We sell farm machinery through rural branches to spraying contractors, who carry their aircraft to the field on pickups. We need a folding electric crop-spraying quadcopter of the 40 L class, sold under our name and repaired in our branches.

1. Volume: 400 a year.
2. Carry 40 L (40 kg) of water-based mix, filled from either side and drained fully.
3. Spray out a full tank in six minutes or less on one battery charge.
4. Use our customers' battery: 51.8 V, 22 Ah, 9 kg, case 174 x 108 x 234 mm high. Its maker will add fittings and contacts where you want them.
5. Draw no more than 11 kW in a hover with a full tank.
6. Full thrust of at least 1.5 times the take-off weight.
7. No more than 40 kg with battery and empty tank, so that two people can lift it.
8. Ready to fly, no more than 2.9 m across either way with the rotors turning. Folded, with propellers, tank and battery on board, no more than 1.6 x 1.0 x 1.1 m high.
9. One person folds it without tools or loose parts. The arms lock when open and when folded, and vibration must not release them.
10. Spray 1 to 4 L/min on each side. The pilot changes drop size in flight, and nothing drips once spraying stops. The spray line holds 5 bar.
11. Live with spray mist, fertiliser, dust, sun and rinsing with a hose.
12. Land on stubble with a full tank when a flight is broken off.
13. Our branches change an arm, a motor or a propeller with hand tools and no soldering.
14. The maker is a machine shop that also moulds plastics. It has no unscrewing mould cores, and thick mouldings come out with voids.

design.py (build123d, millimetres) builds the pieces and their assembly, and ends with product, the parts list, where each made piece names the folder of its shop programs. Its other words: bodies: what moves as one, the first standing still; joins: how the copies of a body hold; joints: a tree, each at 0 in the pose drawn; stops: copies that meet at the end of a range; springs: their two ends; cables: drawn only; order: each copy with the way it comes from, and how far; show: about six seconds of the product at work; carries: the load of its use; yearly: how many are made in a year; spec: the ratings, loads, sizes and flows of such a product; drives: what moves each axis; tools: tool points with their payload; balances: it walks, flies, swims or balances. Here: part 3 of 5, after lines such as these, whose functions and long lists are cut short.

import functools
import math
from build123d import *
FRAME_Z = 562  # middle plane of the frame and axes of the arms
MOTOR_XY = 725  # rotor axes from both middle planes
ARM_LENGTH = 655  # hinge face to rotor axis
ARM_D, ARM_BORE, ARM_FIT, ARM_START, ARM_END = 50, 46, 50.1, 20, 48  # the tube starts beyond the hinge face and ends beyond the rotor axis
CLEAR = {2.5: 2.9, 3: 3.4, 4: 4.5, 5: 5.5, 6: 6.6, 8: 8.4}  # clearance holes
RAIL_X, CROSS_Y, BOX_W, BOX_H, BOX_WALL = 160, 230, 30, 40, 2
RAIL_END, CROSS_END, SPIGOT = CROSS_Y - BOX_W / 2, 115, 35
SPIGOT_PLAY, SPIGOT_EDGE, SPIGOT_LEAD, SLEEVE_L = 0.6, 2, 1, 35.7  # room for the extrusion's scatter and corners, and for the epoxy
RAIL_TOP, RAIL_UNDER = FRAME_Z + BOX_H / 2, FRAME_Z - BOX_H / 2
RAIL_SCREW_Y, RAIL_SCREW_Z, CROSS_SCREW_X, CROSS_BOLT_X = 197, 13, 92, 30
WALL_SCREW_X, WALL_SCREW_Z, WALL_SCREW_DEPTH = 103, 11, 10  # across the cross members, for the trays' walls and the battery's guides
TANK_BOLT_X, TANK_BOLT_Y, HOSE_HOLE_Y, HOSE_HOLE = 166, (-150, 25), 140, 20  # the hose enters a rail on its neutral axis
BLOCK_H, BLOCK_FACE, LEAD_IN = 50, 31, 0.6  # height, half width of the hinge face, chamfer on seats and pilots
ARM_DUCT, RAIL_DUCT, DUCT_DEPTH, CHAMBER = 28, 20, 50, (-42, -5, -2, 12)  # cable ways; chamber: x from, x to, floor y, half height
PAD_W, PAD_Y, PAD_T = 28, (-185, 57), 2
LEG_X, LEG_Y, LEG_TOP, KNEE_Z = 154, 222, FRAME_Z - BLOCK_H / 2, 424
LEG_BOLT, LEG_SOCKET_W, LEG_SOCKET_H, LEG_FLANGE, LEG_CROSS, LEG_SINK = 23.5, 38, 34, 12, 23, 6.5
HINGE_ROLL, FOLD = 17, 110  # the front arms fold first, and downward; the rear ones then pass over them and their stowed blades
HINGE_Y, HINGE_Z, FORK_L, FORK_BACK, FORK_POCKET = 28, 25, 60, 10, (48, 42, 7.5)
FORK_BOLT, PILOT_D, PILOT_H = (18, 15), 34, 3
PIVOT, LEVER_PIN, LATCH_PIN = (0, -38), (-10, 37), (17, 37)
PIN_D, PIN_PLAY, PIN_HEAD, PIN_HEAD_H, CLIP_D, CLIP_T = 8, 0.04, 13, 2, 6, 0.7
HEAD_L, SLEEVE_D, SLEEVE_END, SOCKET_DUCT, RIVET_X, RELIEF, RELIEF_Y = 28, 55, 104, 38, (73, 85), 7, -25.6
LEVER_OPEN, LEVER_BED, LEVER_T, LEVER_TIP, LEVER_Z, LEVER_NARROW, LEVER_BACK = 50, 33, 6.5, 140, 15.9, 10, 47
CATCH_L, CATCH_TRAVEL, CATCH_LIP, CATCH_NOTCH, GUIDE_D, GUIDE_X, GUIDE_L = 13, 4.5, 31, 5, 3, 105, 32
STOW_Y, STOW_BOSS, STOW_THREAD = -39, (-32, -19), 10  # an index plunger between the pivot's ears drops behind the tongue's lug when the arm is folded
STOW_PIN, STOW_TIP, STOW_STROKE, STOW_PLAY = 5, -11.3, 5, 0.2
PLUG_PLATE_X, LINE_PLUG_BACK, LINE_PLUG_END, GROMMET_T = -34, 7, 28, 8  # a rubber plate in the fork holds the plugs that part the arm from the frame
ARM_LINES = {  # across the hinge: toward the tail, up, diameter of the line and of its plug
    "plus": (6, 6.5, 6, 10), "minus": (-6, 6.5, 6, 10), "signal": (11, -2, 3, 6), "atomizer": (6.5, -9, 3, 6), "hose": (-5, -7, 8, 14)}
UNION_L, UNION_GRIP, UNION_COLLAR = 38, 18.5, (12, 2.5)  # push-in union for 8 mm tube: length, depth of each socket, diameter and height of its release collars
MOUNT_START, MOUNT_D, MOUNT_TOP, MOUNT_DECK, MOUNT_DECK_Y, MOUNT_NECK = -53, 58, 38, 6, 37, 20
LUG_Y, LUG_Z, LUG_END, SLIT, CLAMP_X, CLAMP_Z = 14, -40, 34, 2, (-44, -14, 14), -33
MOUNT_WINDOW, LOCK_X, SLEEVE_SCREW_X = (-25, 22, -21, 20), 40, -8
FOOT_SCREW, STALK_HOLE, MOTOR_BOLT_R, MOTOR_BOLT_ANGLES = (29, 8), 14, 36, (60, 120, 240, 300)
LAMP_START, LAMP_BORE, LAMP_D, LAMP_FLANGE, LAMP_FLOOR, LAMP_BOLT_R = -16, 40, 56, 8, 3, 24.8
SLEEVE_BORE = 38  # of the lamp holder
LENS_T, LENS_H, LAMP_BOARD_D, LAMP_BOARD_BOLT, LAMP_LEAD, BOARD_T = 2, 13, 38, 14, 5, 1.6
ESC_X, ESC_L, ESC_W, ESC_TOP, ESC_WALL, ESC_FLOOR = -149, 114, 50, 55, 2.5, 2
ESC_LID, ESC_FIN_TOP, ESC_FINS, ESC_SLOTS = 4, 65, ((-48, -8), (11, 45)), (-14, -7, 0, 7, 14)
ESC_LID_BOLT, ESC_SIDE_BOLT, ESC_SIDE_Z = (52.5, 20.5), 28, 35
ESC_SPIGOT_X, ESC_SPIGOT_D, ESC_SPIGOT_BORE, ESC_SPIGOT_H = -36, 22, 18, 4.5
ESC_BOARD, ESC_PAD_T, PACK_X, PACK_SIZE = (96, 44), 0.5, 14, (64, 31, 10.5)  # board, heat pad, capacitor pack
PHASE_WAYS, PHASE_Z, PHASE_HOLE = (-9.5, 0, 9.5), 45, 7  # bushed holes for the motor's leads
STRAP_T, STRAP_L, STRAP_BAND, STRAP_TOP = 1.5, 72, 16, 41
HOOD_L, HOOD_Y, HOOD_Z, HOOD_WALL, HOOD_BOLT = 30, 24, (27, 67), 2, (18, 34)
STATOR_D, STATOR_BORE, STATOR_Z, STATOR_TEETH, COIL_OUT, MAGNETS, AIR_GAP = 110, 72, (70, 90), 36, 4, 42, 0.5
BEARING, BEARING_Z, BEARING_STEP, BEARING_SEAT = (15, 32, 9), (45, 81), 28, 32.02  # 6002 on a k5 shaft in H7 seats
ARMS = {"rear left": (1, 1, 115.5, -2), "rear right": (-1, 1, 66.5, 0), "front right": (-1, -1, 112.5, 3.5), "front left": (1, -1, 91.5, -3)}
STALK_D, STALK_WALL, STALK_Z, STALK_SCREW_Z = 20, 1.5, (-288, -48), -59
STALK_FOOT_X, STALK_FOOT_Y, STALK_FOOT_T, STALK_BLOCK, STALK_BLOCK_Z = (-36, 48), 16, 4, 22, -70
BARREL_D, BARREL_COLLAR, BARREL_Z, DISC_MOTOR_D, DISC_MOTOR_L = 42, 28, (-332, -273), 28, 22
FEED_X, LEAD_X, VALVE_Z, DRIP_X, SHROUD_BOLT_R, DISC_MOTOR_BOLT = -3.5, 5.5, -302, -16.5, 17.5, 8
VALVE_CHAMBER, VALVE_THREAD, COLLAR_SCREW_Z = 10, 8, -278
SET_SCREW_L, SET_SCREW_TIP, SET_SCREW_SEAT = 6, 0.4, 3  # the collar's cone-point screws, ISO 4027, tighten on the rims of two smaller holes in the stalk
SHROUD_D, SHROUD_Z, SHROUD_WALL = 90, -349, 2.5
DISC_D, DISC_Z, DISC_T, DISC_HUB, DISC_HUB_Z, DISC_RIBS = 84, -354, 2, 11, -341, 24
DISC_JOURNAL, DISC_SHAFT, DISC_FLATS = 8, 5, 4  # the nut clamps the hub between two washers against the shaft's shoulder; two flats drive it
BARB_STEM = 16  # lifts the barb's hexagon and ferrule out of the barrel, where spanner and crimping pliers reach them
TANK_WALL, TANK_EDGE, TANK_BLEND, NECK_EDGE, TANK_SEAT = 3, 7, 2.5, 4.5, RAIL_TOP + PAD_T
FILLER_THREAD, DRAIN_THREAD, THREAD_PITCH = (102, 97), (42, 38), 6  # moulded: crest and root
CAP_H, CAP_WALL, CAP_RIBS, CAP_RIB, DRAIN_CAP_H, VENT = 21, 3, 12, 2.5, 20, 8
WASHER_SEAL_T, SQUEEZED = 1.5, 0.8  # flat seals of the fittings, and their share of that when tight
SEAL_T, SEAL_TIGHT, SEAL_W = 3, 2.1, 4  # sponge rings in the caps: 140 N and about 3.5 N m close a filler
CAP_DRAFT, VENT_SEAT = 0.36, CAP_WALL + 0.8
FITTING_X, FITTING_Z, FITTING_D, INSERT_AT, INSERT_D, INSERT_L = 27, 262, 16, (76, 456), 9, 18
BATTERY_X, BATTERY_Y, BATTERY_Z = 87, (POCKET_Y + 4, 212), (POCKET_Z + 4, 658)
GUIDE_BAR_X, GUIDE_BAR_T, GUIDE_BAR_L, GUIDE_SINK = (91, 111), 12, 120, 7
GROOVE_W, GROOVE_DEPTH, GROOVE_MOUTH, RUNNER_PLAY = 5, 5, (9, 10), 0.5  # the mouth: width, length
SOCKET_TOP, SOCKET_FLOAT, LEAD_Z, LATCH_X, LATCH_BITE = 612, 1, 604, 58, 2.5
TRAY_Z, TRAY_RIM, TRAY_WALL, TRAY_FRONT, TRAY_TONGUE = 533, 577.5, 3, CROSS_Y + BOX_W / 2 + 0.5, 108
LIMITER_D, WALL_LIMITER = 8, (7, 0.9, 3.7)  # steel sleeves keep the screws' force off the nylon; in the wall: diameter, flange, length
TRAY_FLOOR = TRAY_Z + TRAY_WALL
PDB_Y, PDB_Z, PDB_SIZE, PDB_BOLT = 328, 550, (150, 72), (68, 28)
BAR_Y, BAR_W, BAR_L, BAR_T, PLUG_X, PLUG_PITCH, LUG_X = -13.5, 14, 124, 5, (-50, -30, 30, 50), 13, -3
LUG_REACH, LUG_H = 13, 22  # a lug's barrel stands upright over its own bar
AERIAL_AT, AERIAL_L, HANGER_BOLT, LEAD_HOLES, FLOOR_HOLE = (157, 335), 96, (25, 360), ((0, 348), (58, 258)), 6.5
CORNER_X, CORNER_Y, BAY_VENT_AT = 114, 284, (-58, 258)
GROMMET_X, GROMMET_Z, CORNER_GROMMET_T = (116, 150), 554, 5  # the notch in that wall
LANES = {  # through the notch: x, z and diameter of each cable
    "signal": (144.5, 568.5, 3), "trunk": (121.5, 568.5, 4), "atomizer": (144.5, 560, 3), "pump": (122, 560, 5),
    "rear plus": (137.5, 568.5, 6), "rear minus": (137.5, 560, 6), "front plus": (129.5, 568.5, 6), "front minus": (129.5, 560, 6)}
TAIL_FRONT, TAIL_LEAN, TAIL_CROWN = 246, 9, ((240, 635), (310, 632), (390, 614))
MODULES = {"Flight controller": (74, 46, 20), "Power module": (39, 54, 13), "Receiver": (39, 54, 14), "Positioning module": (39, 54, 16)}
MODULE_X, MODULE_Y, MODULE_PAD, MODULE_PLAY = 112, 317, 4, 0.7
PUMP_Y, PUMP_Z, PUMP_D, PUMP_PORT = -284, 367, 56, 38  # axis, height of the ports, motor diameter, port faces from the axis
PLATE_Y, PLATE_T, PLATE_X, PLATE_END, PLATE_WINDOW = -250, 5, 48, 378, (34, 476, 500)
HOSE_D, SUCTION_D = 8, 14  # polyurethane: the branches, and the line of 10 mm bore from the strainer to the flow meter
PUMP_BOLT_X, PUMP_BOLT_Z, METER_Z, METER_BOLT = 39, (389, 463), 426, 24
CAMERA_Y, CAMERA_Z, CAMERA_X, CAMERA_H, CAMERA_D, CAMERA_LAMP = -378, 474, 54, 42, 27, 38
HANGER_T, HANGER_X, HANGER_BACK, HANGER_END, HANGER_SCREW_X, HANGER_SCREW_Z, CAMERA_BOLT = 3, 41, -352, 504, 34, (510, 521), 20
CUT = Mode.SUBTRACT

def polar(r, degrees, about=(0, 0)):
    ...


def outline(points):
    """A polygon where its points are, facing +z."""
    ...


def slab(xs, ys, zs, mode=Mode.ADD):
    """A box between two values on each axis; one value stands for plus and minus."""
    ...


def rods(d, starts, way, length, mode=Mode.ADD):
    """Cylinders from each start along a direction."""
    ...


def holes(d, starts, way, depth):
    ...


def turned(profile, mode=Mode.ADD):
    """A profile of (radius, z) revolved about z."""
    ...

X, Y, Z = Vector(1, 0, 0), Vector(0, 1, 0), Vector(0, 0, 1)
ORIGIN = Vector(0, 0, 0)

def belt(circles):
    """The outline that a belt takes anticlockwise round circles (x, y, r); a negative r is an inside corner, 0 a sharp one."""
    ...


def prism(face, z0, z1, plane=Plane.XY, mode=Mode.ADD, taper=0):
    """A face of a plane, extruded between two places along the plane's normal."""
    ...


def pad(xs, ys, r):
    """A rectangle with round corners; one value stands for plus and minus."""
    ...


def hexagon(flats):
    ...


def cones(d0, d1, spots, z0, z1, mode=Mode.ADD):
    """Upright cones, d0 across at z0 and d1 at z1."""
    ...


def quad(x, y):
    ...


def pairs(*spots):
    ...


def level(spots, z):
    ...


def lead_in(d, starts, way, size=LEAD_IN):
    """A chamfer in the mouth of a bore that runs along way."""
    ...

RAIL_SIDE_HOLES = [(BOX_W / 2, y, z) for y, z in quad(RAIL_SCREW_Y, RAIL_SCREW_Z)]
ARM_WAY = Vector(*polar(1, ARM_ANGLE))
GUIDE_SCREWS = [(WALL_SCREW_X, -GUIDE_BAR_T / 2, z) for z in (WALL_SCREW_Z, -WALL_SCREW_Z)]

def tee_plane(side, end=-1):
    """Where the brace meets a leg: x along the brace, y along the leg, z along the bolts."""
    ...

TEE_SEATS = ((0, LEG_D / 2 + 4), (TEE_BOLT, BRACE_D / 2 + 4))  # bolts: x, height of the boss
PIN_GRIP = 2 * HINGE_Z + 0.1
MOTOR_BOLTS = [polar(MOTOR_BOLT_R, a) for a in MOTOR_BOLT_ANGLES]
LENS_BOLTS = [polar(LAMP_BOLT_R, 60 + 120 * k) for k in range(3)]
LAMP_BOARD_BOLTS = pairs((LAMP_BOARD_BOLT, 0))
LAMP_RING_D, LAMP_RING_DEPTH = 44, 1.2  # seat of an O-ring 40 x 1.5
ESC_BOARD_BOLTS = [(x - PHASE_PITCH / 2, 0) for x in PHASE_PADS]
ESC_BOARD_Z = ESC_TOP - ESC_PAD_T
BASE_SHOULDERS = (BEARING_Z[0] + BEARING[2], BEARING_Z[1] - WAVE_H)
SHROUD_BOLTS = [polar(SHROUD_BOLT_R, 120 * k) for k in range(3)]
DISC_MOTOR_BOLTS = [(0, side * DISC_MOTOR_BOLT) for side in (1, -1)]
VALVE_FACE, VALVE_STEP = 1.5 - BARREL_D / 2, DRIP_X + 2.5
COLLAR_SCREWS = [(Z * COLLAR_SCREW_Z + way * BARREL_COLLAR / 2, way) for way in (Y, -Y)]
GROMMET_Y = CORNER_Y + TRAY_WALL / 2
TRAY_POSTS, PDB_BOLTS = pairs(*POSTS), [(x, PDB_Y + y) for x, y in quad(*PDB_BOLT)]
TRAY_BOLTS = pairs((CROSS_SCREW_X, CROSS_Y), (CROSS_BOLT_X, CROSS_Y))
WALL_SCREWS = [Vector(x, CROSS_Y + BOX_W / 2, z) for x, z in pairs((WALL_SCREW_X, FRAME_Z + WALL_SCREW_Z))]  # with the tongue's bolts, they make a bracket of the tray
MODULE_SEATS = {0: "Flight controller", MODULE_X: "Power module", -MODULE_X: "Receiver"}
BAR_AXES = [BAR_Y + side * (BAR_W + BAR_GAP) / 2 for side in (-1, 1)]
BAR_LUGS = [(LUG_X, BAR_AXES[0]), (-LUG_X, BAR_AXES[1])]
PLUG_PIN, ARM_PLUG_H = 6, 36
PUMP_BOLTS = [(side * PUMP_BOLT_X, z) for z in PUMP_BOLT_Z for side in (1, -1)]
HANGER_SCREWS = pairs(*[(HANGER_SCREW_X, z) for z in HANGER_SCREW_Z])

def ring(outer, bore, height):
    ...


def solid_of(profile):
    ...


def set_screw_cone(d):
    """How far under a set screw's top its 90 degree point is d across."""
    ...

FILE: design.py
def make_guide_pin():
    return solid_of([(0, 0), (GUIDE_D / 2 - 0.3, 0), (GUIDE_D / 2, 0.3), (GUIDE_D / 2, GUIDE_L - 0.3), (GUIDE_D / 2 - 0.3, GUIDE_L), (0, GUIDE_L)])


def make_stow_plunger():
    """Along z, from the back of its boss toward the pivot."""
    with BuildPart() as body:
        rods(STOW_THREAD, [ORIGIN], Z, STOW_BOSS[1] - STOW_BOSS[0] + 2)
        prism(hexagon(12), -5, 0)
        holes(STOW_PIN + 0.1, [(0, 0, -5)], Z, 25)
    return body.part


def make_stow_pin():
    r, tip = STOW_PIN / 2, STOW_TIP - STOW_BOSS[0]
    return solid_of([(0, tip), (r - 0.5, tip), (r, tip - 0.5), (r, -5), (5, -5), (5, -11), (8, -13), (8, -16), (6, -17), (0, -17)])


def make_line_plug(line):
    """Both halves of a plug in one of an arm's lines, mated; the collar is where they part."""
    d, body = ARM_LINES[line][2:]
    with BuildPart() as plug:
        turned([(0, -LINE_PLUG_BACK), (d / 2 + 0.5, -LINE_PLUG_BACK), (body / 2, -4), (body / 2, GROMMET_T), (body / 2 + 0.4, GROMMET_T), (body / 2 + 0.4, GROMMET_T + 3), (body / 2, GROMMET_T + 3),
                (body / 2, LINE_PLUG_END - 3), (d / 2 + 0.5, LINE_PLUG_END), (0, LINE_PLUG_END)])
    return plug.part


def make_hose_union():
    (d, body), (collar, proud), back = ARM_LINES["hose"][2:], UNION_COLLAR, LINE_PLUG_END - UNION_L
    with BuildPart() as union:
        rods(body, [(0, 0, back + proud)], Z, UNION_L - 2 * proud)
        rods(collar, [(0, 0, back)], Z, UNION_L)
        holes(d - 2, [(0, 0, back)], Z, UNION_L)
        for z, way in ((back, Z), (LINE_PLUG_END, -Z)):
            holes(d, [(0, 0, z)], way, UNION_GRIP)
    return union.part


def make_o_ring():
    with BuildPart() as seal:
        Torus(20.75, 0.75)
    return seal.part


def make_tank_nut():
    """A closed rivet nut as set, with its neck folded behind the wall; its head, with the seal under it, is as high as the tank's pad."""
    r, back = INSERT_D / 2, -TANK_WALL
    return solid_of([(3.6, PAD_T), (6.5, PAD_T), (6.5, 0), (r, 0), (r, back), (6, back), (6, back - 1.8), (r, back - 1.8), (r, -INSERT_L), (0, -INSERT_L),
                     (0, 1.5 - INSERT_L), (3, 1.5 - INSERT_L), (3, back - 2), (3.6, back - 2)])


def make_cap_seal(bore):
    return ring(bore + 1 + 2 * SEAL_W, bore - 2, SEAL_T)


def make_vent_plug():
    r = VENT / 2
    return solid_of([(2.5, 1.5), (5, 1.5), (6.5, 0), (r, 0), (r, -VENT_SEAT), (r + 0.5, -VENT_SEAT), (r - 0.4, -VENT_SEAT - 3), (2.5, -VENT_SEAT - 3)])


def make_bay_vent():
    r = FLOOR_HOLE / 2
    return solid_of([(1.8, 2), (4.5, 2), (5.5, 0), (r, 0), (r, -TRAY_WALL), (r + 0.4, -TRAY_WALL), (r - 0.4, -TRAY_WALL - 3), (1.8, -TRAY_WALL - 3)])


def make_blank(hole, length):
    """A ribbed rubber stopper; its collar stands on z = 0."""
    r = hole / 2
    return solid_of([(0, 1), (r + 1, 1), (r + 1, 0), (r, 0), (r, 0.1 - length / 2), (r + 0.2, -length / 2), (r, -length / 2 - 0.6), (r - 0.2, -length), (0, -length)])


def make_wall_limiter():
    d, flange, length = WALL_LIMITER
    return solid_of([(2.65, 0), (5.5, 0), (5.5, flange), (d / 2, flange), (d / 2, length), (2.65, length)])


def make_rail_sleeve():
    return ring(9, 6.4, SLEEVE_L)


def make_cross_sleeve():
    return ring(9, 5.3, SLEEVE_L)


BUSHES = {  # hole, length and wall of the rubber bushes that line the holes of cables and hoses
    "Fork bush": (ARM_DUCT, FORK_BACK + PILOT_H, 1), "Socket bush": (SOCKET_DUCT, ARM_START, 1), "Rail bush": (HOSE_HOLE, BOX_WALL + 0.5, 0.8),
    "Case bush": (ESC_SPIGOT_BORE, ESC_FLOOR + ESC_SPIGOT_H, 0.8), "Phase bush": (PHASE_HOLE, ESC_WALL + 1, 1.1), "Lamp bush": (LAMP_LEAD, LAMP_FLOOR, 1.1),
    "Stalk bush": (STALK_HOLE, -STALK_Z[1] - SLEEVE_BORE / 2, 0.8), "Floor bush": (FLOOR_HOLE, TRAY_WALL, 1.8),
}


def make_cable_bush(name):
    """Its collar stands on z = 0; two ribs grip the hole."""
    hole, length, wall = BUSHES[name]
    r = hole / 2
    ribs = [p for z in (-length / 3, -2 * length / 3) for p in ((r, z + 0.1), (r + 0.2, z), (r, z - 0.6))]
    return solid_of([(r - wall, 0.5), (r - wall + 0.5, 1), (r + 1, 1), (r + 1, 0), (r, 0), *ribs, (r - 0.3, -length), (r - wall, -length)])


def barb(d, z, length, count):
    """A barbed tail for a hose of bore d, upward from z."""
    teeth = [p for k in range(count) for p in ((d / 2 + 0.5, z + length * (k + 1) / (count + 1)), (d / 2 - 0.1, z + length * (k + 2) / (count + 1)))]
    return [(0, z), (d / 2, z), (d / 2, teeth[0][1]), *teeth, (0, z + length)]


HOSE_FITTING_D = 13.157  # thread's major diameter
HOSE_FITTING_PITCH = 1.337  # thread pitch
HOSE_FITTING_L = 8  # thread length
HOSE_FITTING_HEX = 17  # hexagon across flats
HOSE_FITTING_HEX_H = 6  # hexagon height
HOSE_FITTING_HOSE = 10  # hose bore
HOSE_FITTING_BARB = 11.2  # diameter over the barbs
HOSE_FITTING_BARB_L = 24  # length of the tail above the hexagon
HOSE_FITTING_N = 4  # barbs
HOSE_FITTING_BORE = 7.5  # waterway
HOSE_FITTING_H = 38  # overall length


def make_hose_fitting_fitting():
    with BuildPart() as fitting:
        with BuildSketch():
            RegularPolygon(HOSE_FITTING_HEX / 2, 6, major_radius=False)
        extrude(amount=HOSE_FITTING_HEX_H)
        Cone(HOSE_FITTING_HEX * 0.475 + 1.732 * HOSE_FITTING_HEX_H, HOSE_FITTING_HEX * 0.475, HOSE_FITTING_HEX_H, align=(Align.CENTER, Align.CENTER, Align.MIN), mode=Mode.INTERSECT)  # corners turned off
        with Locations((0, 0, -HOSE_FITTING_PITCH)):
            Cylinder(HOSE_FITTING_D / 2, HOSE_FITTING_L - HOSE_FITTING_PITCH, align=(Align.CENTER, Align.CENTER, Align.MAX))
        chamfer(fitting.edges().group_by(Axis.Z)[0], 0.6 * HOSE_FITTING_PITCH)
        Cylinder(HOSE_FITTING_D / 2 - 0.65 * HOSE_FITTING_PITCH, HOSE_FITTING_PITCH, align=(Align.CENTER, Align.CENTER, Align.MAX))  # the thread's run-out
        neck = 0.2 * HOSE_FITTING_BARB_L  # a plain neck, then the barbs
        pitch = (HOSE_FITTING_BARB_L - neck) / HOSE_FITTING_N
        with Locations((0, 0, HOSE_FITTING_HEX_H)):
            Cylinder(HOSE_FITTING_HOSE / 2, neck, align=(Align.CENTER, Align.CENTER, Align.MIN))
        with Locations(*[(0, 0, HOSE_FITTING_HEX_H + neck + k * pitch) for k in range(HOSE_FITTING_N)]):
            Cone(HOSE_FITTING_BARB / 2, HOSE_FITTING_HOSE / 2 - 0.1, pitch, align=(Align.CENTER, Align.CENTER, Align.MIN))
        Cylinder(HOSE_FITTING_BORE / 2, 3 * HOSE_FITTING_H, mode=Mode.SUBTRACT)
    return fitting.part


def make_stalk_barb():
    with BuildPart() as fitting:
        rods(6, [ORIGIN], -Z, 6)
        rods(7.5, [ORIGIN], Z, BARB_STEM)
        prism(hexagon(8), BARB_STEM, BARB_STEM + 3)
        turned(barb(6, BARB_STEM + 3, 14, 4))
        holes(4, [(0, 0, -6)], Z, BARB_STEM + 25)
    return fitting.part


def tank_boss():
    rods(FITTING_D, [ORIGIN], -Z, TANK_WALL + 2)
    prism(hexagon(24), 0, 12)
    rods(21, [ORIGIN], Z, 22)


def make_outlet_fitting():
    """The suction hose runs through it in one length; slackened, it lets the strainer be drawn out at the drain."""
    with BuildPart() as fitting:
        tank_boss()
        holes(SUCTION_D, [(0, 0, 22)], -Z, 30)
    return fitting.part


def make_level_switch():
    with BuildPart() as switch:
        tank_boss()
        cones(3, 11, [(0, 0)], -TANK_WALL - 9, -TANK_WALL - 2)
    return switch.part


def make_strainer():
    with BuildPart() as basket:
        rods(22, [ORIGIN], Z, 44)
        turned(barb(10, 44, 16, 3))
        holes(16, [(0, 0, 5.5)], Z, 35.5)
        holes(8, [(0, 0, 5.5)], Z, 60)
        for a in (0, 60, 120):  # windows, closed by the mesh
            prism(pad(2.8, (7, 38), 1), -15, 15, Plane.XZ.rotated((0, 0, a)), CUT)
    return basket.part


PUMP_HEAD_Z, PUMP_SCREWS, PUMP_LID_SCREWS = (-19, 26), quad(21.5, 20.5), [polar(22, 30 + 60 * k) for k in range(6)]


def make_pump_motor():
    """The pump's pieces have their origin on its axis, at the height of the ports."""
    foot, (low, high), face = PLATE_Y - PUMP_Y, [z - PUMP_Z for z in PUMP_BOLT_Z], PUMP_HEAD_Z[1]
    with BuildPart() as motor:
        turned([(0, face), (PUMP_D / 2, face), (PUMP_D / 2, 100), (PUMP_D / 2 - 4, 104), (0, 104)])
        prism(pad(27, 26, 12), face, face + 7)
        prism(pad(PLATE_X - 1, (low - 8, high + 8), 7), -foot, 3 - foot, Plane.XZ)
        slab(18, (0, foot), (face + 8, 92))
        for z in range(40, 96, 9):  # cooling ribs
            rods(PUMP_D + 4, [(0, 0, z)], Z, 3)
        holes(CLEAR[5], [(x, foot, z - PUMP_Z) for x, z in PUMP_BOLTS], -Y, 3)
        holes(3, level(PUMP_SCREWS, face), Z, 7)
        holes(30, [(0, 0, face + 6)], Z, 52)
        holes(8.1, [(0, 0, face)], Z, 68)
    return motor.part


def make_pump_rotor():
    with BuildPart() as rotor:
        rods(8, [(0, 0, 14)], Z, 80)
        rods(29, [(0, 0, 36)], Z, 42)
        rods(19, [(1.5, 0, 18)], Z, 7)  # the eccentric that works the diaphragm
    return rotor.part


def make_pump_head():
    low, high = PUMP_HEAD_Z
    with BuildPart() as head:
        prism(pad(27, 26, 12), low, high)
        prism(pad(17, 16, 4), -43, low)  # pressure switch
        rods(23, [(-PUMP_PORT, 0, 0)], X, 2 * PUMP_PORT)
        rods(51, [(0, -24, 0)], -Y, 5)  # relief valve's lid, with its ribs and screws
        rods(16, [ORIGIN], -Y, 34)
        for a in range(0, 180, 30):
            prism(Rot(0, 0, a) * outline(quad(19, 1)), 29, 32, Plane.XZ)
        rods(5.5, [(x, -29, z) for x, z in PUMP_LID_SCREWS], -Y, 2.5)
        holes(8, [(-PUMP_PORT, 0, 0)], X, 2 * PUMP_PORT)
        for side in (1, -1):
            holes(HOSE_FITTING_D, [(side * PUMP_PORT, 0, 0)], X * -side, 10)
        holes(CLEAR[3], level(PUMP_SCREWS, low), Z, high - low)
        holes(22.1, [(0, 0, high)], -Z, 8.2)
        holes(8.1, [(0, 0, high)], -Z, 12.2)
    return head.part


METER_Y = 15  # its axis behind the pump plate


def make_flow_meter():
    """Origin on the pump plate's back; the liquid runs up."""
    with BuildPart() as meter:
        prism(pad(METER_BOLT + 5, 6, 3), 0, -3, Plane.XZ)
        rods(38, [ORIGIN], Y, 28)
        rods(14, [(0, METER_Y, -24)], Z, 60)
        with Locations((0, METER_Y, 0)):
            add(solid_of([(r, -z) for r, z in barb(10, 24, 18, 3)]))
        holes(8, [(0, METER_Y, -50)], Z, 100)
        holes(CLEAR[3], [(x, 0, 0) for x in (METER_BOLT, -METER_BOLT)], Y, 3)
    return meter.part


def make_tee():
    """Pushed onto the flow meter's outlet, with a socket for an 8 mm hose each way."""
    with BuildPart() as tee:
        rods(19, [(0, 0, -12)], Z, 32)
        rods(15, [(-22, 0, 22)], X, 44)
        holes(14, [(0, 0, -12)], Z, 12)
        holes(8, [ORIGIN], Z, 22)
        holes(8.1, [(-22, 0, 22)], X, 44)
    return tee.part


VALVE_SHOULDER = VALVE_FACE - SQUEEZED * WASHER_SEAL_T
VALVE_STEM = VALVE_STEP - VALVE_SHOULDER


def make_drip_valve():
    """Its stem points down z, into the barrel."""
    tip = -VALVE_STEM - VALVE_THREAD
    with BuildPart() as valve:
        turned([(0, tip), (4, tip), (4, 0), (6.8, 0), (6.8, 4), (9.5, 5), (9.5, 12), (7, 15), (0, 15)])
        holes(4, [(0, 0, tip)], Z, -tip - 1)
        holes(3, [(-5, 0, VALVE_SHOULDER - DRIP_X)], X, 10)
    return valve.part


def make_disc_motor():
    with BuildPart() as motor:
        rods(DISC_MOTOR_D, [ORIGIN], Z, DISC_MOTOR_L)
        holes(DISC_JOURNAL + 0.1, [ORIGIN], Z, DISC_MOTOR_L - 2)
        holes(2.5, level(DISC_MOTOR_BOLTS, 0), Z, 5)
    return motor.part

DISC_SHAFT_END, DISC_SHOULDER = DISC_Z - 8.5 - BARREL_Z[0], DISC_HUB_Z + 1 - BARREL_Z[0]


def make_disc_rotor():
    with BuildPart() as rotor:
        rods(DISC_JOURNAL, [(0, 0, DISC_SHOULDER)], Z, DISC_MOTOR_L - 2 - DISC_SHOULDER)
        rods(DISC_SHAFT, [(0, 0, DISC_SHAFT_END)], Z, DISC_SHOULDER - DISC_SHAFT_END)
        for side in (1, -1):
            slab((side * DISC_FLATS / 2, side * DISC_SHAFT), DISC_SHAFT, (DISC_SHAFT_END, DISC_SHOULDER), CUT)
    return rotor.part


def make_camera():
    """Origin in the middle of its back; it looks along -y."""
    with BuildPart() as camera:
        prism(belt([(-CAMERA_X + 15, -4, 15), (CAMERA_X - 15, -4, 15), (CAMERA_X - 22, CAMERA_H / 2 - 4, 4), (22 - CAMERA_X, CAMERA_H / 2 - 4, 4)]), 0, CAMERA_D, Plane.XZ)
        fillet(camera.faces().sort_by(Axis.Y)[0].edges(), 2.5)
        rods(18, [(0, -CAMERA_D, 2)], -Y, 5)
        holes(11, [(0, -CAMERA_D - 5, 2)], Y, 2)
        holes(22, [(x, -CAMERA_D, -5) for x in (CAMERA_LAMP, -CAMERA_LAMP)], Y, 3)
        holes(3, [(x, 0, 0) for x in (CAMERA_BOLT, -CAMERA_BOLT)], -Y, 8)
    return camera.part


def make_camera_lamp():
    return solid_of([(0, -3), (11, -3), (11, 0.5), (8, 2.5), (4, 3.6), (0, 4)])


def make_aerial():
    with BuildPart() as aerial:
        turned([(0, 9), (3, 9), (3, 0), (5, 0), (5, -14), (4, -18), (3.4, 2 - AERIAL_L), (2, -AERIAL_L), (0, -AERIAL_L)])
    return aerial.part


def make_satellite_aerial():
    return solid_of([(0, 0), (10, 0), (11, -1), (11, -38), (3, -38), (3, -44), (0, -44)])


def make_radar():
    with BuildPart() as radar:
        prism(pad(HANGER_BOLT[0] + 7, (-28, 12), 5), 0, -3)
        prism(pad(HANGER_BOLT[0] - 6, (-28, 12), 5), 0, -15)
        holes(CLEAR[4], level(pairs((HANGER_BOLT[0], 0)), 0), -Z, 3)
    return radar.part


def make_module(name):
    long, wide, high = MODULES[name]
    with BuildPart() as module:
        prism(pad(long / 2, wide / 2, 4), 0, high)
        chamfer(module.faces().sort_by(Axis.Z)[-1].edges(), 1)
        for side in (1, -1):  # keyed sockets at both ends
            for y in (-14, 0, 14):
                slab((side * long / 2, side * (long / 2 - 4)), (y - 4.5, y + 4.5), (4, 9), CUT)
    return module.part


def make_module_pad():
    with BuildPart() as tape:
        prism(pad(17, 21, 2), 0, MODULE_PAD)
    return tape.part


def make_capacitor_pack():
    long, wide, high = PACK_SIZE
    with BuildPart() as pack:
        prism(pad(wide / 2, (0, high), 5), -long / 2, long / 2, Plane.YZ)
    return pack.part


def make_arm_plug():
    """Socket and plug, mated; the socket's two tags are soldered on the busbars."""
    with BuildPart() as plug:
        prism(belt([(-3.5, -10, 2), (3.5, -10, 2), (1, 7.5, 4.5), (-1, 7.5, 4.5)]), 2, ARM_PLUG_H)
        prism(belt([(-3.5, -10, 3), (3.5, -10, 3), (1, 7.5, 5.5), (-1, 7.5, 5.5)]), 24, 33)
        rods(PLUG_PIN, [(0, side * PLUG_PITCH / 2, 0) for side in (1, -1)], Z, 2)
    return plug.part


def make_cable_lug():
    """Its palm lies along x, and its barrel stands up at the end."""
    with BuildPart() as lug:
        prism(belt([(0, 0, 6), (LUG_REACH + 1, -4, 0), (LUG_REACH + 1, 4, 0)]), 0, 2)
        slab((LUG_REACH - 1, LUG_REACH + 1), 4, (0, LUG_H - 12))
        rods(10, [(LUG_REACH, 0, LUG_H)], -Z, 13)
        holes(8, [(LUG_REACH, 0, LUG_H)], -Z, 10)
        holes(5.3, [ORIGIN], Z, 2)
    return lug.part


def make_lug_boot():
    """It is slid down the lead, grips the barrel and hides palm and screw."""
    with BuildPart() as boot:
        prism(belt([(0, 0, 7.5), (LUG_REACH, 0, 7)]), 0, 9.5)
        rods(13, [(LUG_REACH, 0, 0)], Z, LUG_H + 1)
        prism(belt([(0, 0, 6.3), (LUG_REACH, 0, 5.5)]), 0, 8, mode=CUT)
        holes(9.8, [(LUG_REACH, 0, 0)], Z, LUG_H + 1)
    return boot.part


def make_battery_socket():
    """Origin on the rear cross member."""
    high = SOCKET_TOP - RAIL_TOP
    with BuildPart() as socket:
        prism(pad(CROSS_BOLT_X + 8, 13, 4), 0, 5)
        prism(pad(20, 13, 2), 0, high)
        holes(CLEAR[5], level(pairs((CROSS_BOLT_X, 0)), 0), Z, 5)
        holes(8.05, level(pairs((9, 0)), high), -Z, 16)
        lead_in(8.05, level(pairs((9, 0)), high), -Z, 1.5)
    return socket.part


def make_battery():
    """Its runners enter the guides 100 mm before its pins meet the socket, and its lugs rest on the guides' tops."""
    (y0, y1), (z0, z1), face, nose = BATTERY_Y, BATTERY_Z, RAIL_END - 0.5, SOCKET_TOP + SOCKET_FLOAT
    middle, seat, half, hook = RAIL_END - GUIDE_BAR_T / 2, FRAME_Z + GUIDE_BAR_L / 2, (GROOVE_W - RUNNER_PLAY) / 2, RAIL_UNDER
    with BuildPart() as battery:
        slab(BATTERY_X, BATTERY_Y, BATTERY_Z)
        fillet(battery.edges(), 9)
        slab(GUIDE_BAR_X[0] + GROOVE_DEPTH - RUNNER_PLAY, (middle - half, middle + half), (seat - GUIDE_BAR_L, seat))  # runners
        slab(WALL_SCREW_X + 3, (RAIL_END - GUIDE_BAR_T, y1), (seat, seat + 14))  # lugs
        slab(27, (y1 - 10, CROSS_Y + 12), (nose, z1 - 14))
        rods(8, level(pairs((9, CROSS_Y)), nose), -Z, 15)
        for x in (LATCH_X, -LATCH_X):  # latches that hook under the cross member
            slab((x - 11, x + 11), (face - 7.5, y1), (hook - 12, seat), CUT)
            arm = [(face - 4, seat + 8), (y1, seat + 8), (face, seat), (face, hook), (RAIL_END + LATCH_BITE, hook), (RAIL_END + LATCH_BITE, hook - 1.5), (face - 1, hook - 10), (face - 4, hook - 10)]
            prism(outline(arm), x - 10, x + 10, Plane.YZ)
        for at in range(-32, 33, 16):  # cooling grooves
            slab((at - 4, at + 4), (y1 - 2, y1), (z0 + 20, SOCKET_TOP - 20), CUT)
        prism(pad(55, (y0 + 22, y1 - 22), 8), z1 - 24, z1, mode=CUT)
        slab(56, ((y0 + y1) / 2 - 9, (y0 + y1) / 2 + 9), (z1 - 7, z1))  # handle
        prism(pad(25, ((y0 + y1) / 2 - 5, (y0 + y1) / 2 + 5), 4), z1 - 10, z1 - 7)  # the trigger that draws the latches back
    return battery.part


# ---- Assembly, in the order of the work
PLACES, BODIES, JOINS, ORDER, SCREWS, BELLS = {}, {"frame": []}, [], [], {}, {}
JOINTS, STOPS, DRIVES, SPRINGS = [], [], [], []
SCREW_KINDS = {"cap": ("Cap screw", "ISO4762"), "button": ("Button screw", "ISO7380")}


def xyz(v):
    return [round(c, 4) + 0.0 for c in Vector(v)]


def facing(at, way, x=None):
    """A place whose z points along way."""
    return Plane(origin=at, x_dir=x, z_dir=way).location


class Bench:
    """A frame in which pieces are put, the body that they join and the list of steps that they go into."""

    def __init__(self, frame, body, steps):
        self.frame, self.body, self.steps = frame, body, steps

    def on(self, shift=Location(), body=None):
        return Bench(self.frame * shift, body or self.body, self.steps)

    def point(self, p):
        return xyz((self.frame * Pos(Vector(p))).position)

    def way(self, v):
        return xyz((self.frame * Pos(Vector(v))).position - self.frame.position)

    def copy(self, name, at=Location(), body=None):
        PLACES.setdefault(name, []).append(self.frame * at)
        BODIES.setdefault(body or self.body, []).append(copy := f"{name}-{len(PLACES[name])}")
        return copy

    def step(self, copies, way=None, travel=60):
        moves = {} if way is None else {"path": [self.way(v) for v in way]} if isinstance(way, list) else {"from": self.way(way), "travel": travel}
        self.steps.append({"put": copies, **moves})

    def put(self, name, at=Location(), way=None, travel=60, body=None, **joins):
        """One copy; joins name what it is joined to, as in glue=copy."""
        self.step([copy := self.copy(name, at, body)], way, travel)
        JOINS.extend([copy, other, kind] for kind, other in joins.items())
        return copy

    def several(self, name, spots, way, travel=20):
        """Copies that stand along the way they come from."""
        self.step(copies := [self.copy(name, facing(p, way)) for p in spots], way, travel)
        return copies

    def screws(self, kind, d, length, spots, way, further=2, locked_in=None):
        title, standard = SCREW_KINDS[kind]
        SCREWS[name := f"{title} M{d}x{length}"] = (standard, d, length)
        copies = self.several(name, spots, way, length + further)
        JOINS.extend([copy, locked_in, "glue"] for copy in copies if locked_in)
        return copies

    def bush(self, name, at, way, host):
        return self.put(name, facing(at, way), way, BUSHES[name][1] + 5, press=host)

    def clip(self, at, way, ear=None):
        self.put("Hose clip", facing(at, way, ear), way, 25)

    def group(self, name):
        self.steps.append({"group": name, "steps": (steps := [])})
        return Bench(self.frame, self.body, steps)

    def screw_on(self, cap, travel, seal, neck):
        """A cap's group, along z; its squeezed seal keeps it tight."""
        self.step([f"@{cap}"], Z, travel)
        self.steps[-1].update(lead=THREAD_PITCH, at=self.point(ORIGIN))
        self.joint(cap, "screw", cap, ORIGIN, Z, pitch=THREAD_PITCH, range=[0, 360], comes_out=True, holds_by=[seal, neck])

    def joint(self, name, kind, moves, at, axis, **words):
        JOINTS.append({"name": name, "type": kind, "on": self.body, "moves": moves, "at": self.point(at), "axis": self.way(axis), **words})

    def pin(self, at, up):
        """A hinge pin, head up, and its clip."""
        self.put("Hinge pin", facing((*at, up * HINGE_Z), Z * up), Z * up, 60)
        out = Y * math.copysign(1, at[1])
        self.put("Pin clip", facing((*at, up * (HINGE_Z - PIN_GRIP - CLIP_T)), Z * up, -out), out, 15)

    def latch_pin(self, up):
        """The eccentric pin, at the middle of its setting; it is turned until the lever shuts with 60 N, and locked by its nut."""
        pin = self.put("Latch pin", facing((*LATCH_PIN, up * HINGE_Z), Z * up, X * up), Z * up, 70)
        self.several("Washer M6", [(*LATCH_PIN, -up * HINGE_Z)], Z * -up)
        self.several("Lock nut M6", [(*LATCH_PIN, -up * (HINGE_Z + 1.6))], Z * -up)
        return pin


LINE_PLUGS = {"plus": "Power plug", "minus": "Power plug", "signal": "Signal plug", "atomizer": "Atomizer plug", "hose": "Hose union"}
SHOP = Bench(Location(), "frame", ORDER)
ENDS = {"tail": SHOP, "nose": SHOP.on(Rot(0, 0, 180))}
CORNER_TURN = {(1, 1): Rot(0, 0, 0), (-1, 1): Rot(0, 180, 0), (-1, -1): Rot(0, 0, 180), (1, -1): Rot(180, 0, 0)}


def corner_frame(sx, sy):
    return Pos(0, 0, FRAME_Z) * CORNER_TURN[sx, sy] * Pos(RAIL_X, CROSS_Y, 0)


def arm_angle(sx, sy):
    return math.degrees(math.atan2(sy * ARM_WAY.Y, sx * ARM_WAY.X))


def motor_frame(sx, sy):
    return Location((sx * MOTOR_XY, sy * MOTOR_XY, FRAME_Z), (0, 0, arm_angle(sx, sy)))


def hinge_frame(sx, sy):
    return motor_frame(sx, sy) * Pos(-ARM_LENGTH, 0, 0) * Rot((0 if sx == sy else 180) - sx * HINGE_ROLL, 0, 0)


def build_frame():
    """The spigots are bonded with epoxy in the box sections, and screwed."""
    rails, blocks = {}, {}
    for sy, name in ((1, "rear frame"), (-1, "front frame")):
        end = SHOP.group(name)
        member = end.put("Cross member", Pos(0, sy * CROSS_Y, FRAME_Z))
        for sx in (1, -1):
            end.put("Cross sleeve", Pos(sx * CROSS_BOLT_X, sy * CROSS_Y, RAIL_UNDER + BOX_WALL), X * sx, CROSS_END, glue=member)
            blocks[sx, sy] = end.put("Left corner block" if sx > 0 else "Corner block", corner_frame(sx, sy), X * sx, 45, glue=member)
        end.screws("button", 5, 12, level(pairs((CROSS_SCREW_X, sy * CROSS_Y)), RAIL_TOP), Z)
        SHOP.step([f"@{name}"], None if sy > 0 else -Y, 45)
        for sx in (1, -1) * (sy > 0):
            rail = SHOP.group(side := f"{'left' if sx > 0 else 'right'} rail")
            rails[sx] = rail.put("Side rail", Location((sx * RAIL_X, 0, FRAME_Z), (0, 90 - 90 * sx, 0)))
            for y in TANK_BOLT_Y:
                rail.put("Rail sleeve", Pos(sx * TANK_BOLT_X, y, RAIL_UNDER + BOX_WALL), Y * math.copysign(1, y), RAIL_END, glue=rails[sx])
            rail.bush("Rail bush", (sx * (RAIL_X - BOX_W / 2), HOSE_HOLE_Y, FRAME_Z), X * -sx, rails[sx])
            SHOP.step([f"@{side}"], -Y, 45)
    JOINS.extend([block, rails[sx], "glue"] for (sx, _), block in blocks.items())
    for sx in (1, -1):
        SHOP.screws("button", 5, 12, [(sx * (RAIL_X + x), y, FRAME_Z + z) for x, y, z in RAIL_SIDE_HOLES], X * sx)
        SHOP.put("Tank pad", Location((sx * RAIL_X, 0, RAIL_TOP + PAD_T * (sx < 0)), (0, 90 - 90 * sx, 0)), Z, 10, glue=rails[sx])
    for sx, sy in CORNER_TURN:
        SHOP.put("Leg socket", Pos(sx * LEG_X, sy * LEG_Y, LEG_TOP), -Z, 20)
        SHOP.screws("cap", 6, 55, [(sx * LEG_X + side * LEG_BOLT, sy * LEG_Y, LEG_TOP + BLOCK_H - LEG_SINK) for side in (1, -1)], Z)
        hinge = SHOP.on(hinge_frame(sx, sy))
        name = next(name for name, arm in ARMS.items() if arm[:2] == (sx, sy))
        unit = hinge.group(f"{name} fork")
        fork, seat = unit.put("Hinge fork"), facing((STOW_BOSS[0], STOW_Y, 0), X, Z)
        unit.step(plunger := [unit.copy("Stow plunger", seat), unit.copy("Stow pin", seat, f"{name} stow pin")], -X, 25)
        JOINS.append([plunger[0], fork, "glue"])  # thread locker
        hinge.step([f"@{name} fork"], X, 20)
        hinge.put("Fork bush", facing((FORK_BACK - FORK_L, 0, 0), X), X, FORK_L + 10, press=fork)
        hinge.screws("cap", 6, 25, [(FORK_BACK - FORK_L, y, z) for y, z in quad(*FORK_BOLT)], X)
        root = SHOP.on(motor_frame(sx, sy) * Pos(PLUG_PLATE_X - ARM_LENGTH, 0, 0))
        plugs = root.group(f"{name} plugs")
        plate = plugs.put("Plug plate", facing((GROMMET_T * (sx < 0), 0, 0), X * sx, (0, *polar(sx, -sx * HINGE_ROLL))), press=fork)
        for line, (aside, up, *_) in ARM_LINES.items():
            if sy > 0 or line not in ("atomizer", "hose"):
                plugs.put(LINE_PLUGS[line], facing((0, sx * aside, up), X), X, 20, press=plate)
        root.step([f"@{name} plugs"], X, 50)


def build_landing_gear():
    for side in ENDS.values():
        side.put("Landing loop", way=-Z, travel=45)
        for sy in (1, -1):
            at = Vector(LEG_X, sy * LEG_Y, LEG_TOP - LEG_CROSS)
            for way in (Y, -Y):
                side.several("Washer M6", [at + way * LEG_SOCKET_W / 2], way)
            side.screws("button", 6, 50, [at + Y * sy * (LEG_SOCKET_W / 2 + 1.6)], Y * sy)
            side.several("Lock nut M6", [at - Y * sy * (LEG_SOCKET_W / 2 + 1.6)], Y * -sy)
    SHOP.put("Brace", way=-Y, travel=40)
    for sx in (1, -1):
        tee = SHOP.on(tee_plane(sx).location)
        front = math.copysign(1, -tee_plane(sx).z_dir.Y)
        for side in (1, -1):
            tee.put("Brace clamp", Rot(90 - 90 * side, 0, 0), Z * side, 25)
        for (x, top), length in zip(TEE_SEATS, (45, 35)):
            tee.screws("button", 5, length, [(x, 0, front * top)], Z * front)
            tee.several("Lock nut M5", [(x, 0, -front * top)], Z * -front)


def stick_on(bay, tray, name, x):
    spots = [x + side * 18 for side in (1, -1)] if MODULES[name][0] > 70 else [x]
    tapes = [bay.put("Module pad", Pos(at, MODULE_Y, TRAY_FLOOR), Z, 15, glue=tray) for at in spots]
    module = bay.put(name, Pos(x, MODULE_Y, TRAY_FLOOR + MODULE_PAD), Z, 30)
    JOINS.extend([module, tape, "glue"] for tape in tapes)


def fit_out(bay, end, leads):
    """A tray with its sleeves and seals; leads: the floor holes that a cable passes. Gives the tray and its gasket."""
    tray = bay.put("Tray")
    for at in TRAY_BOLTS:
        bay.put("Floor limiter", Pos(*at, TRAY_Z), -Z, 12, press=tray)
    for at in WALL_SCREWS:
        bay.put("Wall limiter", facing(at, Y), -Y, 8, press=tray)
    for side in (1, -1):
        grommet = bay.put(f"{end} grommet", facing((0, GROMMET_Y + side * CORNER_GROMMET_T / 2, 0), Y * -side, X * side), Z, 30, glue=tray)
        if side > 0 and end == "Tail":  # the pump's lead leaves on the other side only
            bay.put("Blanking pin", facing((LANES["pump"][0], GROMMET_Y - CORNER_GROMMET_T / 2, LANES["pump"][1]), -Y), -Y, 12, press=grommet)
    for at in leads:
        bay.bush("Floor bush", (*at, TRAY_FLOOR), Z, tray)
    bay.put("Bay vent", facing((*BAY_VENT_AT, TRAY_Z), -Z), -Z, 10, snap=tray)
    return tray, bay.put("Gasket", Pos(0, 0, TRAY_RIM), Z, 10, glue=tray)


def hang_bay(end):
    end.screws("button", 5, 20, level(TRAY_BOLTS[:2], TRAY_Z), -Z)
    end.several("Washer M5", [at + Y * WALL_LIMITER[2] for at in WALL_SCREWS], Y, 5)
    end.screws("cap", 5, 16, [at + Y * (WALL_LIMITER[2] + 1) for at in WALL_SCREWS], Y)


def through_bolts(end, top, under):
    """Two bolts through a cross member and its sleeves."""
    end.several("Washer M5", level(TRAY_BOLTS[2:], top), Z)
    end.screws("cap", 5, 65, level(TRAY_BOLTS[2:], top + 1), Z)
    end.several("Washer M5", level(TRAY_BOLTS[2:], under), -Z)
    end.several("Lock nut M5", level(TRAY_BOLTS[2:], under - 1), -Z)


def build_tail():
    bay = SHOP.group("tail bay")
    tray, gasket = fit_out(bay, "Tail", LEAD_HOLES[:1])
    for at in (*pairs(AERIAL_AT), LEAD_HOLES[1]):
        bay.put("Blanking plug", facing((*at, TRAY_Z), -Z), -Z, 10, press=tray)
    bay.put("Terrain radar", Pos(0, HANGER_BOLT[1], TRAY_Z), -Z, 20)
    bay.screws("button", 4, 12, level(pairs(HANGER_BOLT), TRAY_Z - 3), -Z)
    bay.several("Lock nut M4", level(pairs(HANGER_BOLT), TRAY_FLOOR), Z)
    stick_on(bay, tray, "Positioning module", MODULE_X)
    power = bay.group("power board").on(Pos(0, PDB_Y, PDB_Z))
    board, bars, top = power.put("Distribution board"), [], BOARD_T + BAR_T
    for y, turn in zip(BAR_AXES, (0, 180)):
        bars.append(power.put("Busbar", Location((0, y, BOARD_T), (0, 0, turn)), Z, 10, solder=board))
    for at, turn in zip(BAR_LUGS, (0, 180)):
        terminal = power.on(Location((*at, top), (0, 0, turn)))
        lug = terminal.put("Cable lug", way=Z, travel=20)
        terminal.several("Washer M5", [(0, 0, 2)], Z, 25)
        terminal.screws("button", 5, 8, [(0, 0, 3)], Z, 20)
        terminal.put("Lug boot", way=Z, travel=30, press=lug)
    for x in PLUG_X:
        plug = power.put("Arm plug", Pos(x, BAR_Y, top), Z, 20)
        JOINS.extend([plug, bar, "solder"] for bar in bars)
    bay.step(["@power board"], Z, 60)
    bay.several("Board screw", level(PDB_BOLTS, PDB_Z + BOARD_T), Z)
    SHOP.step(["@tail bay"], -Z, 80)
    hang_bay(SHOP)
    SHOP.put("Battery socket", Pos(0, CROSS_Y, RAIL_TOP), Z, 20)
    through_bolts(SHOP, RAIL_TOP + 5, TRAY_Z)
    SHOP.put("Lead grommet", facing((0, TAIL_FRONT + GROMMET_T - 0.5, 0), -Y, X), Z, 40, glue=gasket)
    for turn in (0, 180):
        guide = SHOP.on(Location((0, RAIL_END - GUIDE_BAR_T / 2, FRAME_Z), (0, turn, 0)))
        guide.put("Battery guide", way=-Y, travel=20)
        guide.screws("cap", 5, 16, [Vector(at) + Y * GUIDE_SINK for at in GUIDE_SCREWS], -Y, GUIDE_SINK + 2)


def build_nose():
    bench = SHOP.group("nose bay")
    bay = bench.on(Rot(0, 0, 180))
    tray, _ = fit_out(bay, "Nose", LEAD_HOLES)
    bay.step([bay.copy("Aerial", Pos(*at, TRAY_Z)) for at in pairs(AERIAL_AT)], -Z, 15)
    bay.several("Aerial nut", level(pairs(AERIAL_AT), TRAY_FLOOR), Z)
    bench.put("Camera hanger", way=-Z, travel=10)
    bay.screws("button", 4, 12, level(pairs(HANGER_BOLT), TRAY_Z - HANGER_T), -Z)
    bay.several("Lock nut M4", level(pairs(HANGER_BOLT), TRAY_FLOOR), Z)
    for x, name in MODULE_SEATS.items():
        stick_on(bay, tray, name, x)
    eye = bench.group("camera")
    eye.put("Camera plate", facing((0, CAMERA_Y + HANGER_T, 0), -Y, X))
    lamps = [eye.copy("Camera lamp", facing((x, CAMERA_Y - CAMERA_D, CAMERA_Z - 5), -Y)) for x in (CAMERA_LAMP, -CAMERA_LAMP)]
    eye.step([eye.copy("Camera", Pos(0, CAMERA_Y, CAMERA_Z)), *lamps], -Y, 10)
    eye.screws("button", 3, 8, [(x, CAMERA_Y + HANGER_T, z) for x, z in pairs((CAMERA_BOLT, CAMERA_Z))], Y)
    bench.step(["@camera"], -Y, 20)
    bench.screws("button", 3, 6, [(x, CAMERA_Y, z) for x, z in HANGER_SCREWS], -Y)
    SHOP.step(["@nose bay"], -Z, 80)
    hang_bay(ENDS["nose"])


BARB_SEAT = PUMP_PORT + SQUEEZED * WASHER_SEAL_T


def build_pump():
    unit = SHOP.group("pump")
    unit.put("Pump plate")
    pump = unit.on(Pos(0, PUMP_Y, PUMP_Z))
    pump.step(parts := [pump.copy("Pump motor"), pump.copy("Pump rotor", body="pump rotor")], -Y, 20)
    pump.put("Pump head", way=-Z, travel=20)
    pump.screws("cap", 3, 50, level(PUMP_SCREWS, PUMP_HEAD_Z[0]), -Z)
    pump.joint("pump", "hinge", "pump rotor", ORIGIN, Z)
    DRIVES.append({"joint": "pump", "by": parts, "rated": 0.3, "peak": 0.6, "speed": 4500 * 6})
    unit.several("Washer M5", [(x, PLATE_Y - 3, z) for x, z in PUMP_BOLTS], -Y)
    unit.screws("button", 5, 16, [(x, PLATE_Y - 4, z) for x, z in PUMP_BOLTS], -Y)
    unit.several("Lock nut M5", [(x, PLATE_Y + PLATE_T, z) for x, z in PUMP_BOLTS], Y)
    for side in (1, -1):
        pump.several("Barb seal", [(side * PUMP_PORT, 0, 0)], X * side)
        pump.several("Pump barb", [(side * BARB_SEAT, 0, 0)], X * side)
    meter = unit.put("Flow meter", Pos(0, PLATE_Y + PLATE_T, METER_Z), Y, 10)
    unit.screws("button", 3, 6, [(x, PLATE_Y + PLATE_T + 3, z) for x, z in pairs((METER_BOLT, METER_Z))], Y)
    unit.put("Tee", Pos(0, PLATE_Y + PLATE_T + METER_Y, METER_Z + 36), Z, 14, press=meter)  # held by its toothed collet, sealed by its O-ring
    SHOP.step(["@pump"], -Z, 30)
    through_bolts(ENDS["nose"], RAIL_TOP, TRAY_Z - PLATE_T)
    for side in (1, -1):
        SHOP.clip((side * (BARB_SEAT + 15), PUMP_Y, PUMP_Z), X * side, Y)
    SHOP.clip((0, PLATE_Y + PLATE_T + METER_Y, METER_Z - 33), -Z, Y)


def build_controller(arm, name, tube):
    box = arm.group(f"{name} controller").on(Pos(ESC_X, 0, 0))
    case = box.put("Controller case")
    box.put("Case bush", Pos(ESC_SPIGOT_X, 0, ARM_D / 2 + ESC_FLOOR), Z, 40, press=case)
    JOINS.append([case, tube, "glue"])
    box.put("Capacitor pack", Pos(PACK_X, 0, ARM_D / 2 + ESC_FLOOR), Z, 40, glue=case)
    for y in PHASE_WAYS:
        box.bush("Phase bush", (ESC_L / 2, y, PHASE_Z), X, case)
    lid = box.group(f"{name} controller lid")
    lid.put("Controller lid", glue=case)
    lid.put("Heat pad", Pos(0, 0, ESC_BOARD_Z), -Z, 10)
    lid.put("Controller board", Location((0, 0, ESC_BOARD_Z), (180, 0, 0)), -Z, 10)
    lid.screws("button", 3, 6, level(ESC_BOARD_BOLTS, ESC_BOARD_Z - BOARD_T), -Z)
    box.step([f"@{name} controller lid"], Z, 25)
    box.screws("button", 3, 10, level(quad(*ESC_LID_BOLT), ESC_TOP + ESC_LID), Z)
    box.put("Lead hood", facing((ESC_L / 2, 0, 0), X, Y), X, 10)
    box.screws("button", 3, 6, [(ESC_L / 2 + HOOD_WALL, y, z) for y, z in pairs(HOOD_BOLT)], X)
    arm.step([f"@{name} controller"], Z, 15)
    arm.put("Controller strap", Pos(ESC_X, 0, 0), -Z, 75)
    for side in (1, -1):
        arm.screws("button", 3, 6, [(ESC_X + x, side * (ESC_W / 2 + STRAP_T), ESC_SIDE_Z) for x in (ESC_SIDE_BOLT, -ESC_SIDE_BOLT)], Y * side)


LAMP_FRAME = facing((ARM_END, 0, 0), X, -Z)


def build_lamp(arm, name):
    lamp = arm.group(f"{name} lamp").on(LAMP_FRAME)
    holder = lamp.put("Lamp holder")
    lamp.put("Lamp bush", facing((0, 0, -LAMP_FLOOR), -Z), -Z, 70, press=holder)
    lamp.put("Lamp board", way=Z, travel=12)
    lamp.screws("button", 2.5, 5, level(LAMP_BOARD_BOLTS, BOARD_T), Z)
    lamp.put("Lamp seal", Pos(0, 0, LAMP_FLANGE - LAMP_RING_DEPTH / 2), Z, 10)
    lamp.put("Lamp lens", Pos(0, 0, LAMP_FLANGE), Z, 10)
    lamp.screws("button", 2.5, 6, level(LENS_BOLTS, LAMP_FLANGE + LENS_T), Z)
    arm.step([f"@{name} lamp"], X, 75)
    for side in (1, -1):
        arm.screws("button", 4, 10, [(LOCK_X, side * MOUNT_D / 2, 0)], Y * side)
        arm.screws("button", 4, 6, [(SLEEVE_SCREW_X, side * ARM_D / 2, 0)], Y * side)


def build_motor(arm, name, hand):
    motor, rotor = arm.group(f"{name} motor"), f"{name} rotor"
    base, inner = motor.put("Motor base"), []
    for z, way in zip(BEARING_Z, (-Z, Z)):
        if inner:
            motor.put("Bearing spacer", Pos(0, 0, BASE_SHOULDERS[0]), Z, 40, rotor)
            motor.put("Wave washer", Pos(0, 0, BASE_SHOULDERS[1]), Z, 20)
        motor.step(rings := [motor.copy("Bearing outer ring", Pos(0, 0, z)), motor.copy("Bearing inner ring", Pos(0, 0, z), rotor)], way, 20)
        JOINS.extend([[rings[0], base, "glue"]] * (not inner))
        inner.append(rings[1])
    stator = motor.put("Stator", way=Z, travel=30, glue=base)
    spin = motor.group(f"{name} bell").on(Rot(0, 0, ARMS[name][2] - arm_angle(*ARMS[name][:2])), rotor)
    bell = spin.put("Motor bell")
    magnets = spin.put("Magnet ring", way=-Z, travel=10, glue=bell)
    shaft = spin.put("Motor shaft", way=Z, travel=65, press=bell)
    JOINS.extend([ring_, shaft, "press"] for ring_ in inner)
    motor.step([f"@{name} bell"], Z, 55)
    motor.on(body=rotor).several("Shaft washer", [(0, 0, BEARING_Z[0])], -Z)
    motor.on(body=rotor).screws("button", 6, 12, [(0, 0, BEARING_Z[0] - 1.6)], -Z, locked_in=shaft)
    arm.step([f"@{name} motor"], Z, 20)
    arm.screws("cap", 4, 14, level(MOTOR_BOLTS, MOUNT_TOP - MOUNT_DECK), -Z, locked_in=base)
    arm.joint(rotor, "hinge", rotor, (0, 0, STATOR_Z[0]), Z * hand)
    DRIVES.append({"joint": rotor, "by": [stator, magnets], "rated": 10, "peak": 19, "speed": 3450 * 6})  # 187 N at 2600 rpm and 9 N m, 330 N at 3450 rpm and 16 N m
    BELLS[name] = bell


def build_atomizer(arm, name):
    unit, disc = arm.group(f"{name} atomizer"), f"{name} disc"
    barrel = unit.put("Atomizer barrel")
    unit.put("Stalk barb", Location((FEED_X, 0, STALK_Z[0]), (0, 0, 30)), Z, 25, glue=barrel)  # thread sealant, here and on the valve
    unit.several("Hose ferrule", [(FEED_X, 0, STALK_Z[0] + BARB_STEM + 6)], Z)
    unit.several("Valve seal", [(VALVE_FACE, 0, VALVE_Z)], -X)
    unit.put("Drip valve", facing((VALVE_SHOULDER, 0, VALVE_Z), -X, Z), -X, 20, glue=barrel)
    head = unit.group(f"{name} spinner")
    head.put("Atomizer shroud")
    head.step(parts := [head.copy("Disc motor", Pos(0, 0, BARREL_Z[0])), head.copy("Disc rotor", Pos(0, 0, BARREL_Z[0]), disc)], Z, 35)
    head.screws("button", 2.5, 6, level(DISC_MOTOR_BOLTS, BARREL_Z[0] - SHROUD_WALL), -Z)
    unit.step([f"@{name} spinner"], -Z, 30)
    unit.screws("button", 3, 8, level(SHROUD_BOLTS, BARREL_Z[0] - SHROUD_WALL), -Z)
    shaft = unit.on(body=disc)
    shaft.several("Washer M5", [(0, 0, DISC_HUB_Z + 1)], -Z, 30)
    shaft.put("Atomizer disc", way=-Z, travel=25)
    shaft.several("Washer M5", [(0, 0, DISC_Z)], -Z)
    shaft.several("Lock nut M5", [(0, 0, DISC_Z - 1)], -Z)
    stalk = unit.put("Stalk", way=Z, travel=40)
    for _, way in COLLAR_SCREWS:  # backed out, they let the barrel off with its hose
        unit.several("Set screw M4x6", [Z * COLLAR_SCREW_Z + way * (STALK_D / 2 + set_screw_cone(SET_SCREW_SEAT))], way)
    foot = unit.group(f"{name} stalk foot")
    foot.put("Stalk bush", facing((0, 0, STALK_Z[1]), -Z), -Z, 60, press=foot.put("Stalk foot", glue=stalk))
    unit.step([f"@{name} stalk foot"], Z, 30)
    for side in (1, -1):
        unit.screws("button", 5, 8, [(0, side * STALK_FOOT_Y, STALK_SCREW_Z)], Y * side)
    arm.step([f"@{name} atomizer"], -Z, 35)
    arm.screws("cap", 4, 12, level(quad(*FOOT_SCREW), LUG_Z - STALK_FOOT_T), -Z, 35)
    arm.joint(disc, "hinge", disc, (0, 0, DISC_Z), Z)
    DRIVES.append({"joint": disc, "by": parts, "rated": 0.08, "peak": 0.15, "speed": 14000 * 6})  # 4 L/min at 6500 rpm, 1 L/min at 14000


def stowed(name):
    """Rotor and blades of an arm, laid back along its tube."""
    sx, sy, angle, lead = ARMS[name]
    turn = (arm_angle(sx, sy) + 90 - angle + 180) % 360 - 180
    return {f"{name} rotor": round(sx * sy * turn, 1), f"{name} blade 1": 86, f"{name} blade 2": -86 - lead}


def unlocked(name):
    """All that is done before an arm is swung; the plunger snaps in by itself, and is pulled only to unfold."""
    return {f"{name} catch": CATCH_TRAVEL, f"{name} latch": LEVER_OPEN, f"{name} stow": STOW_STROKE, **stowed(name)}
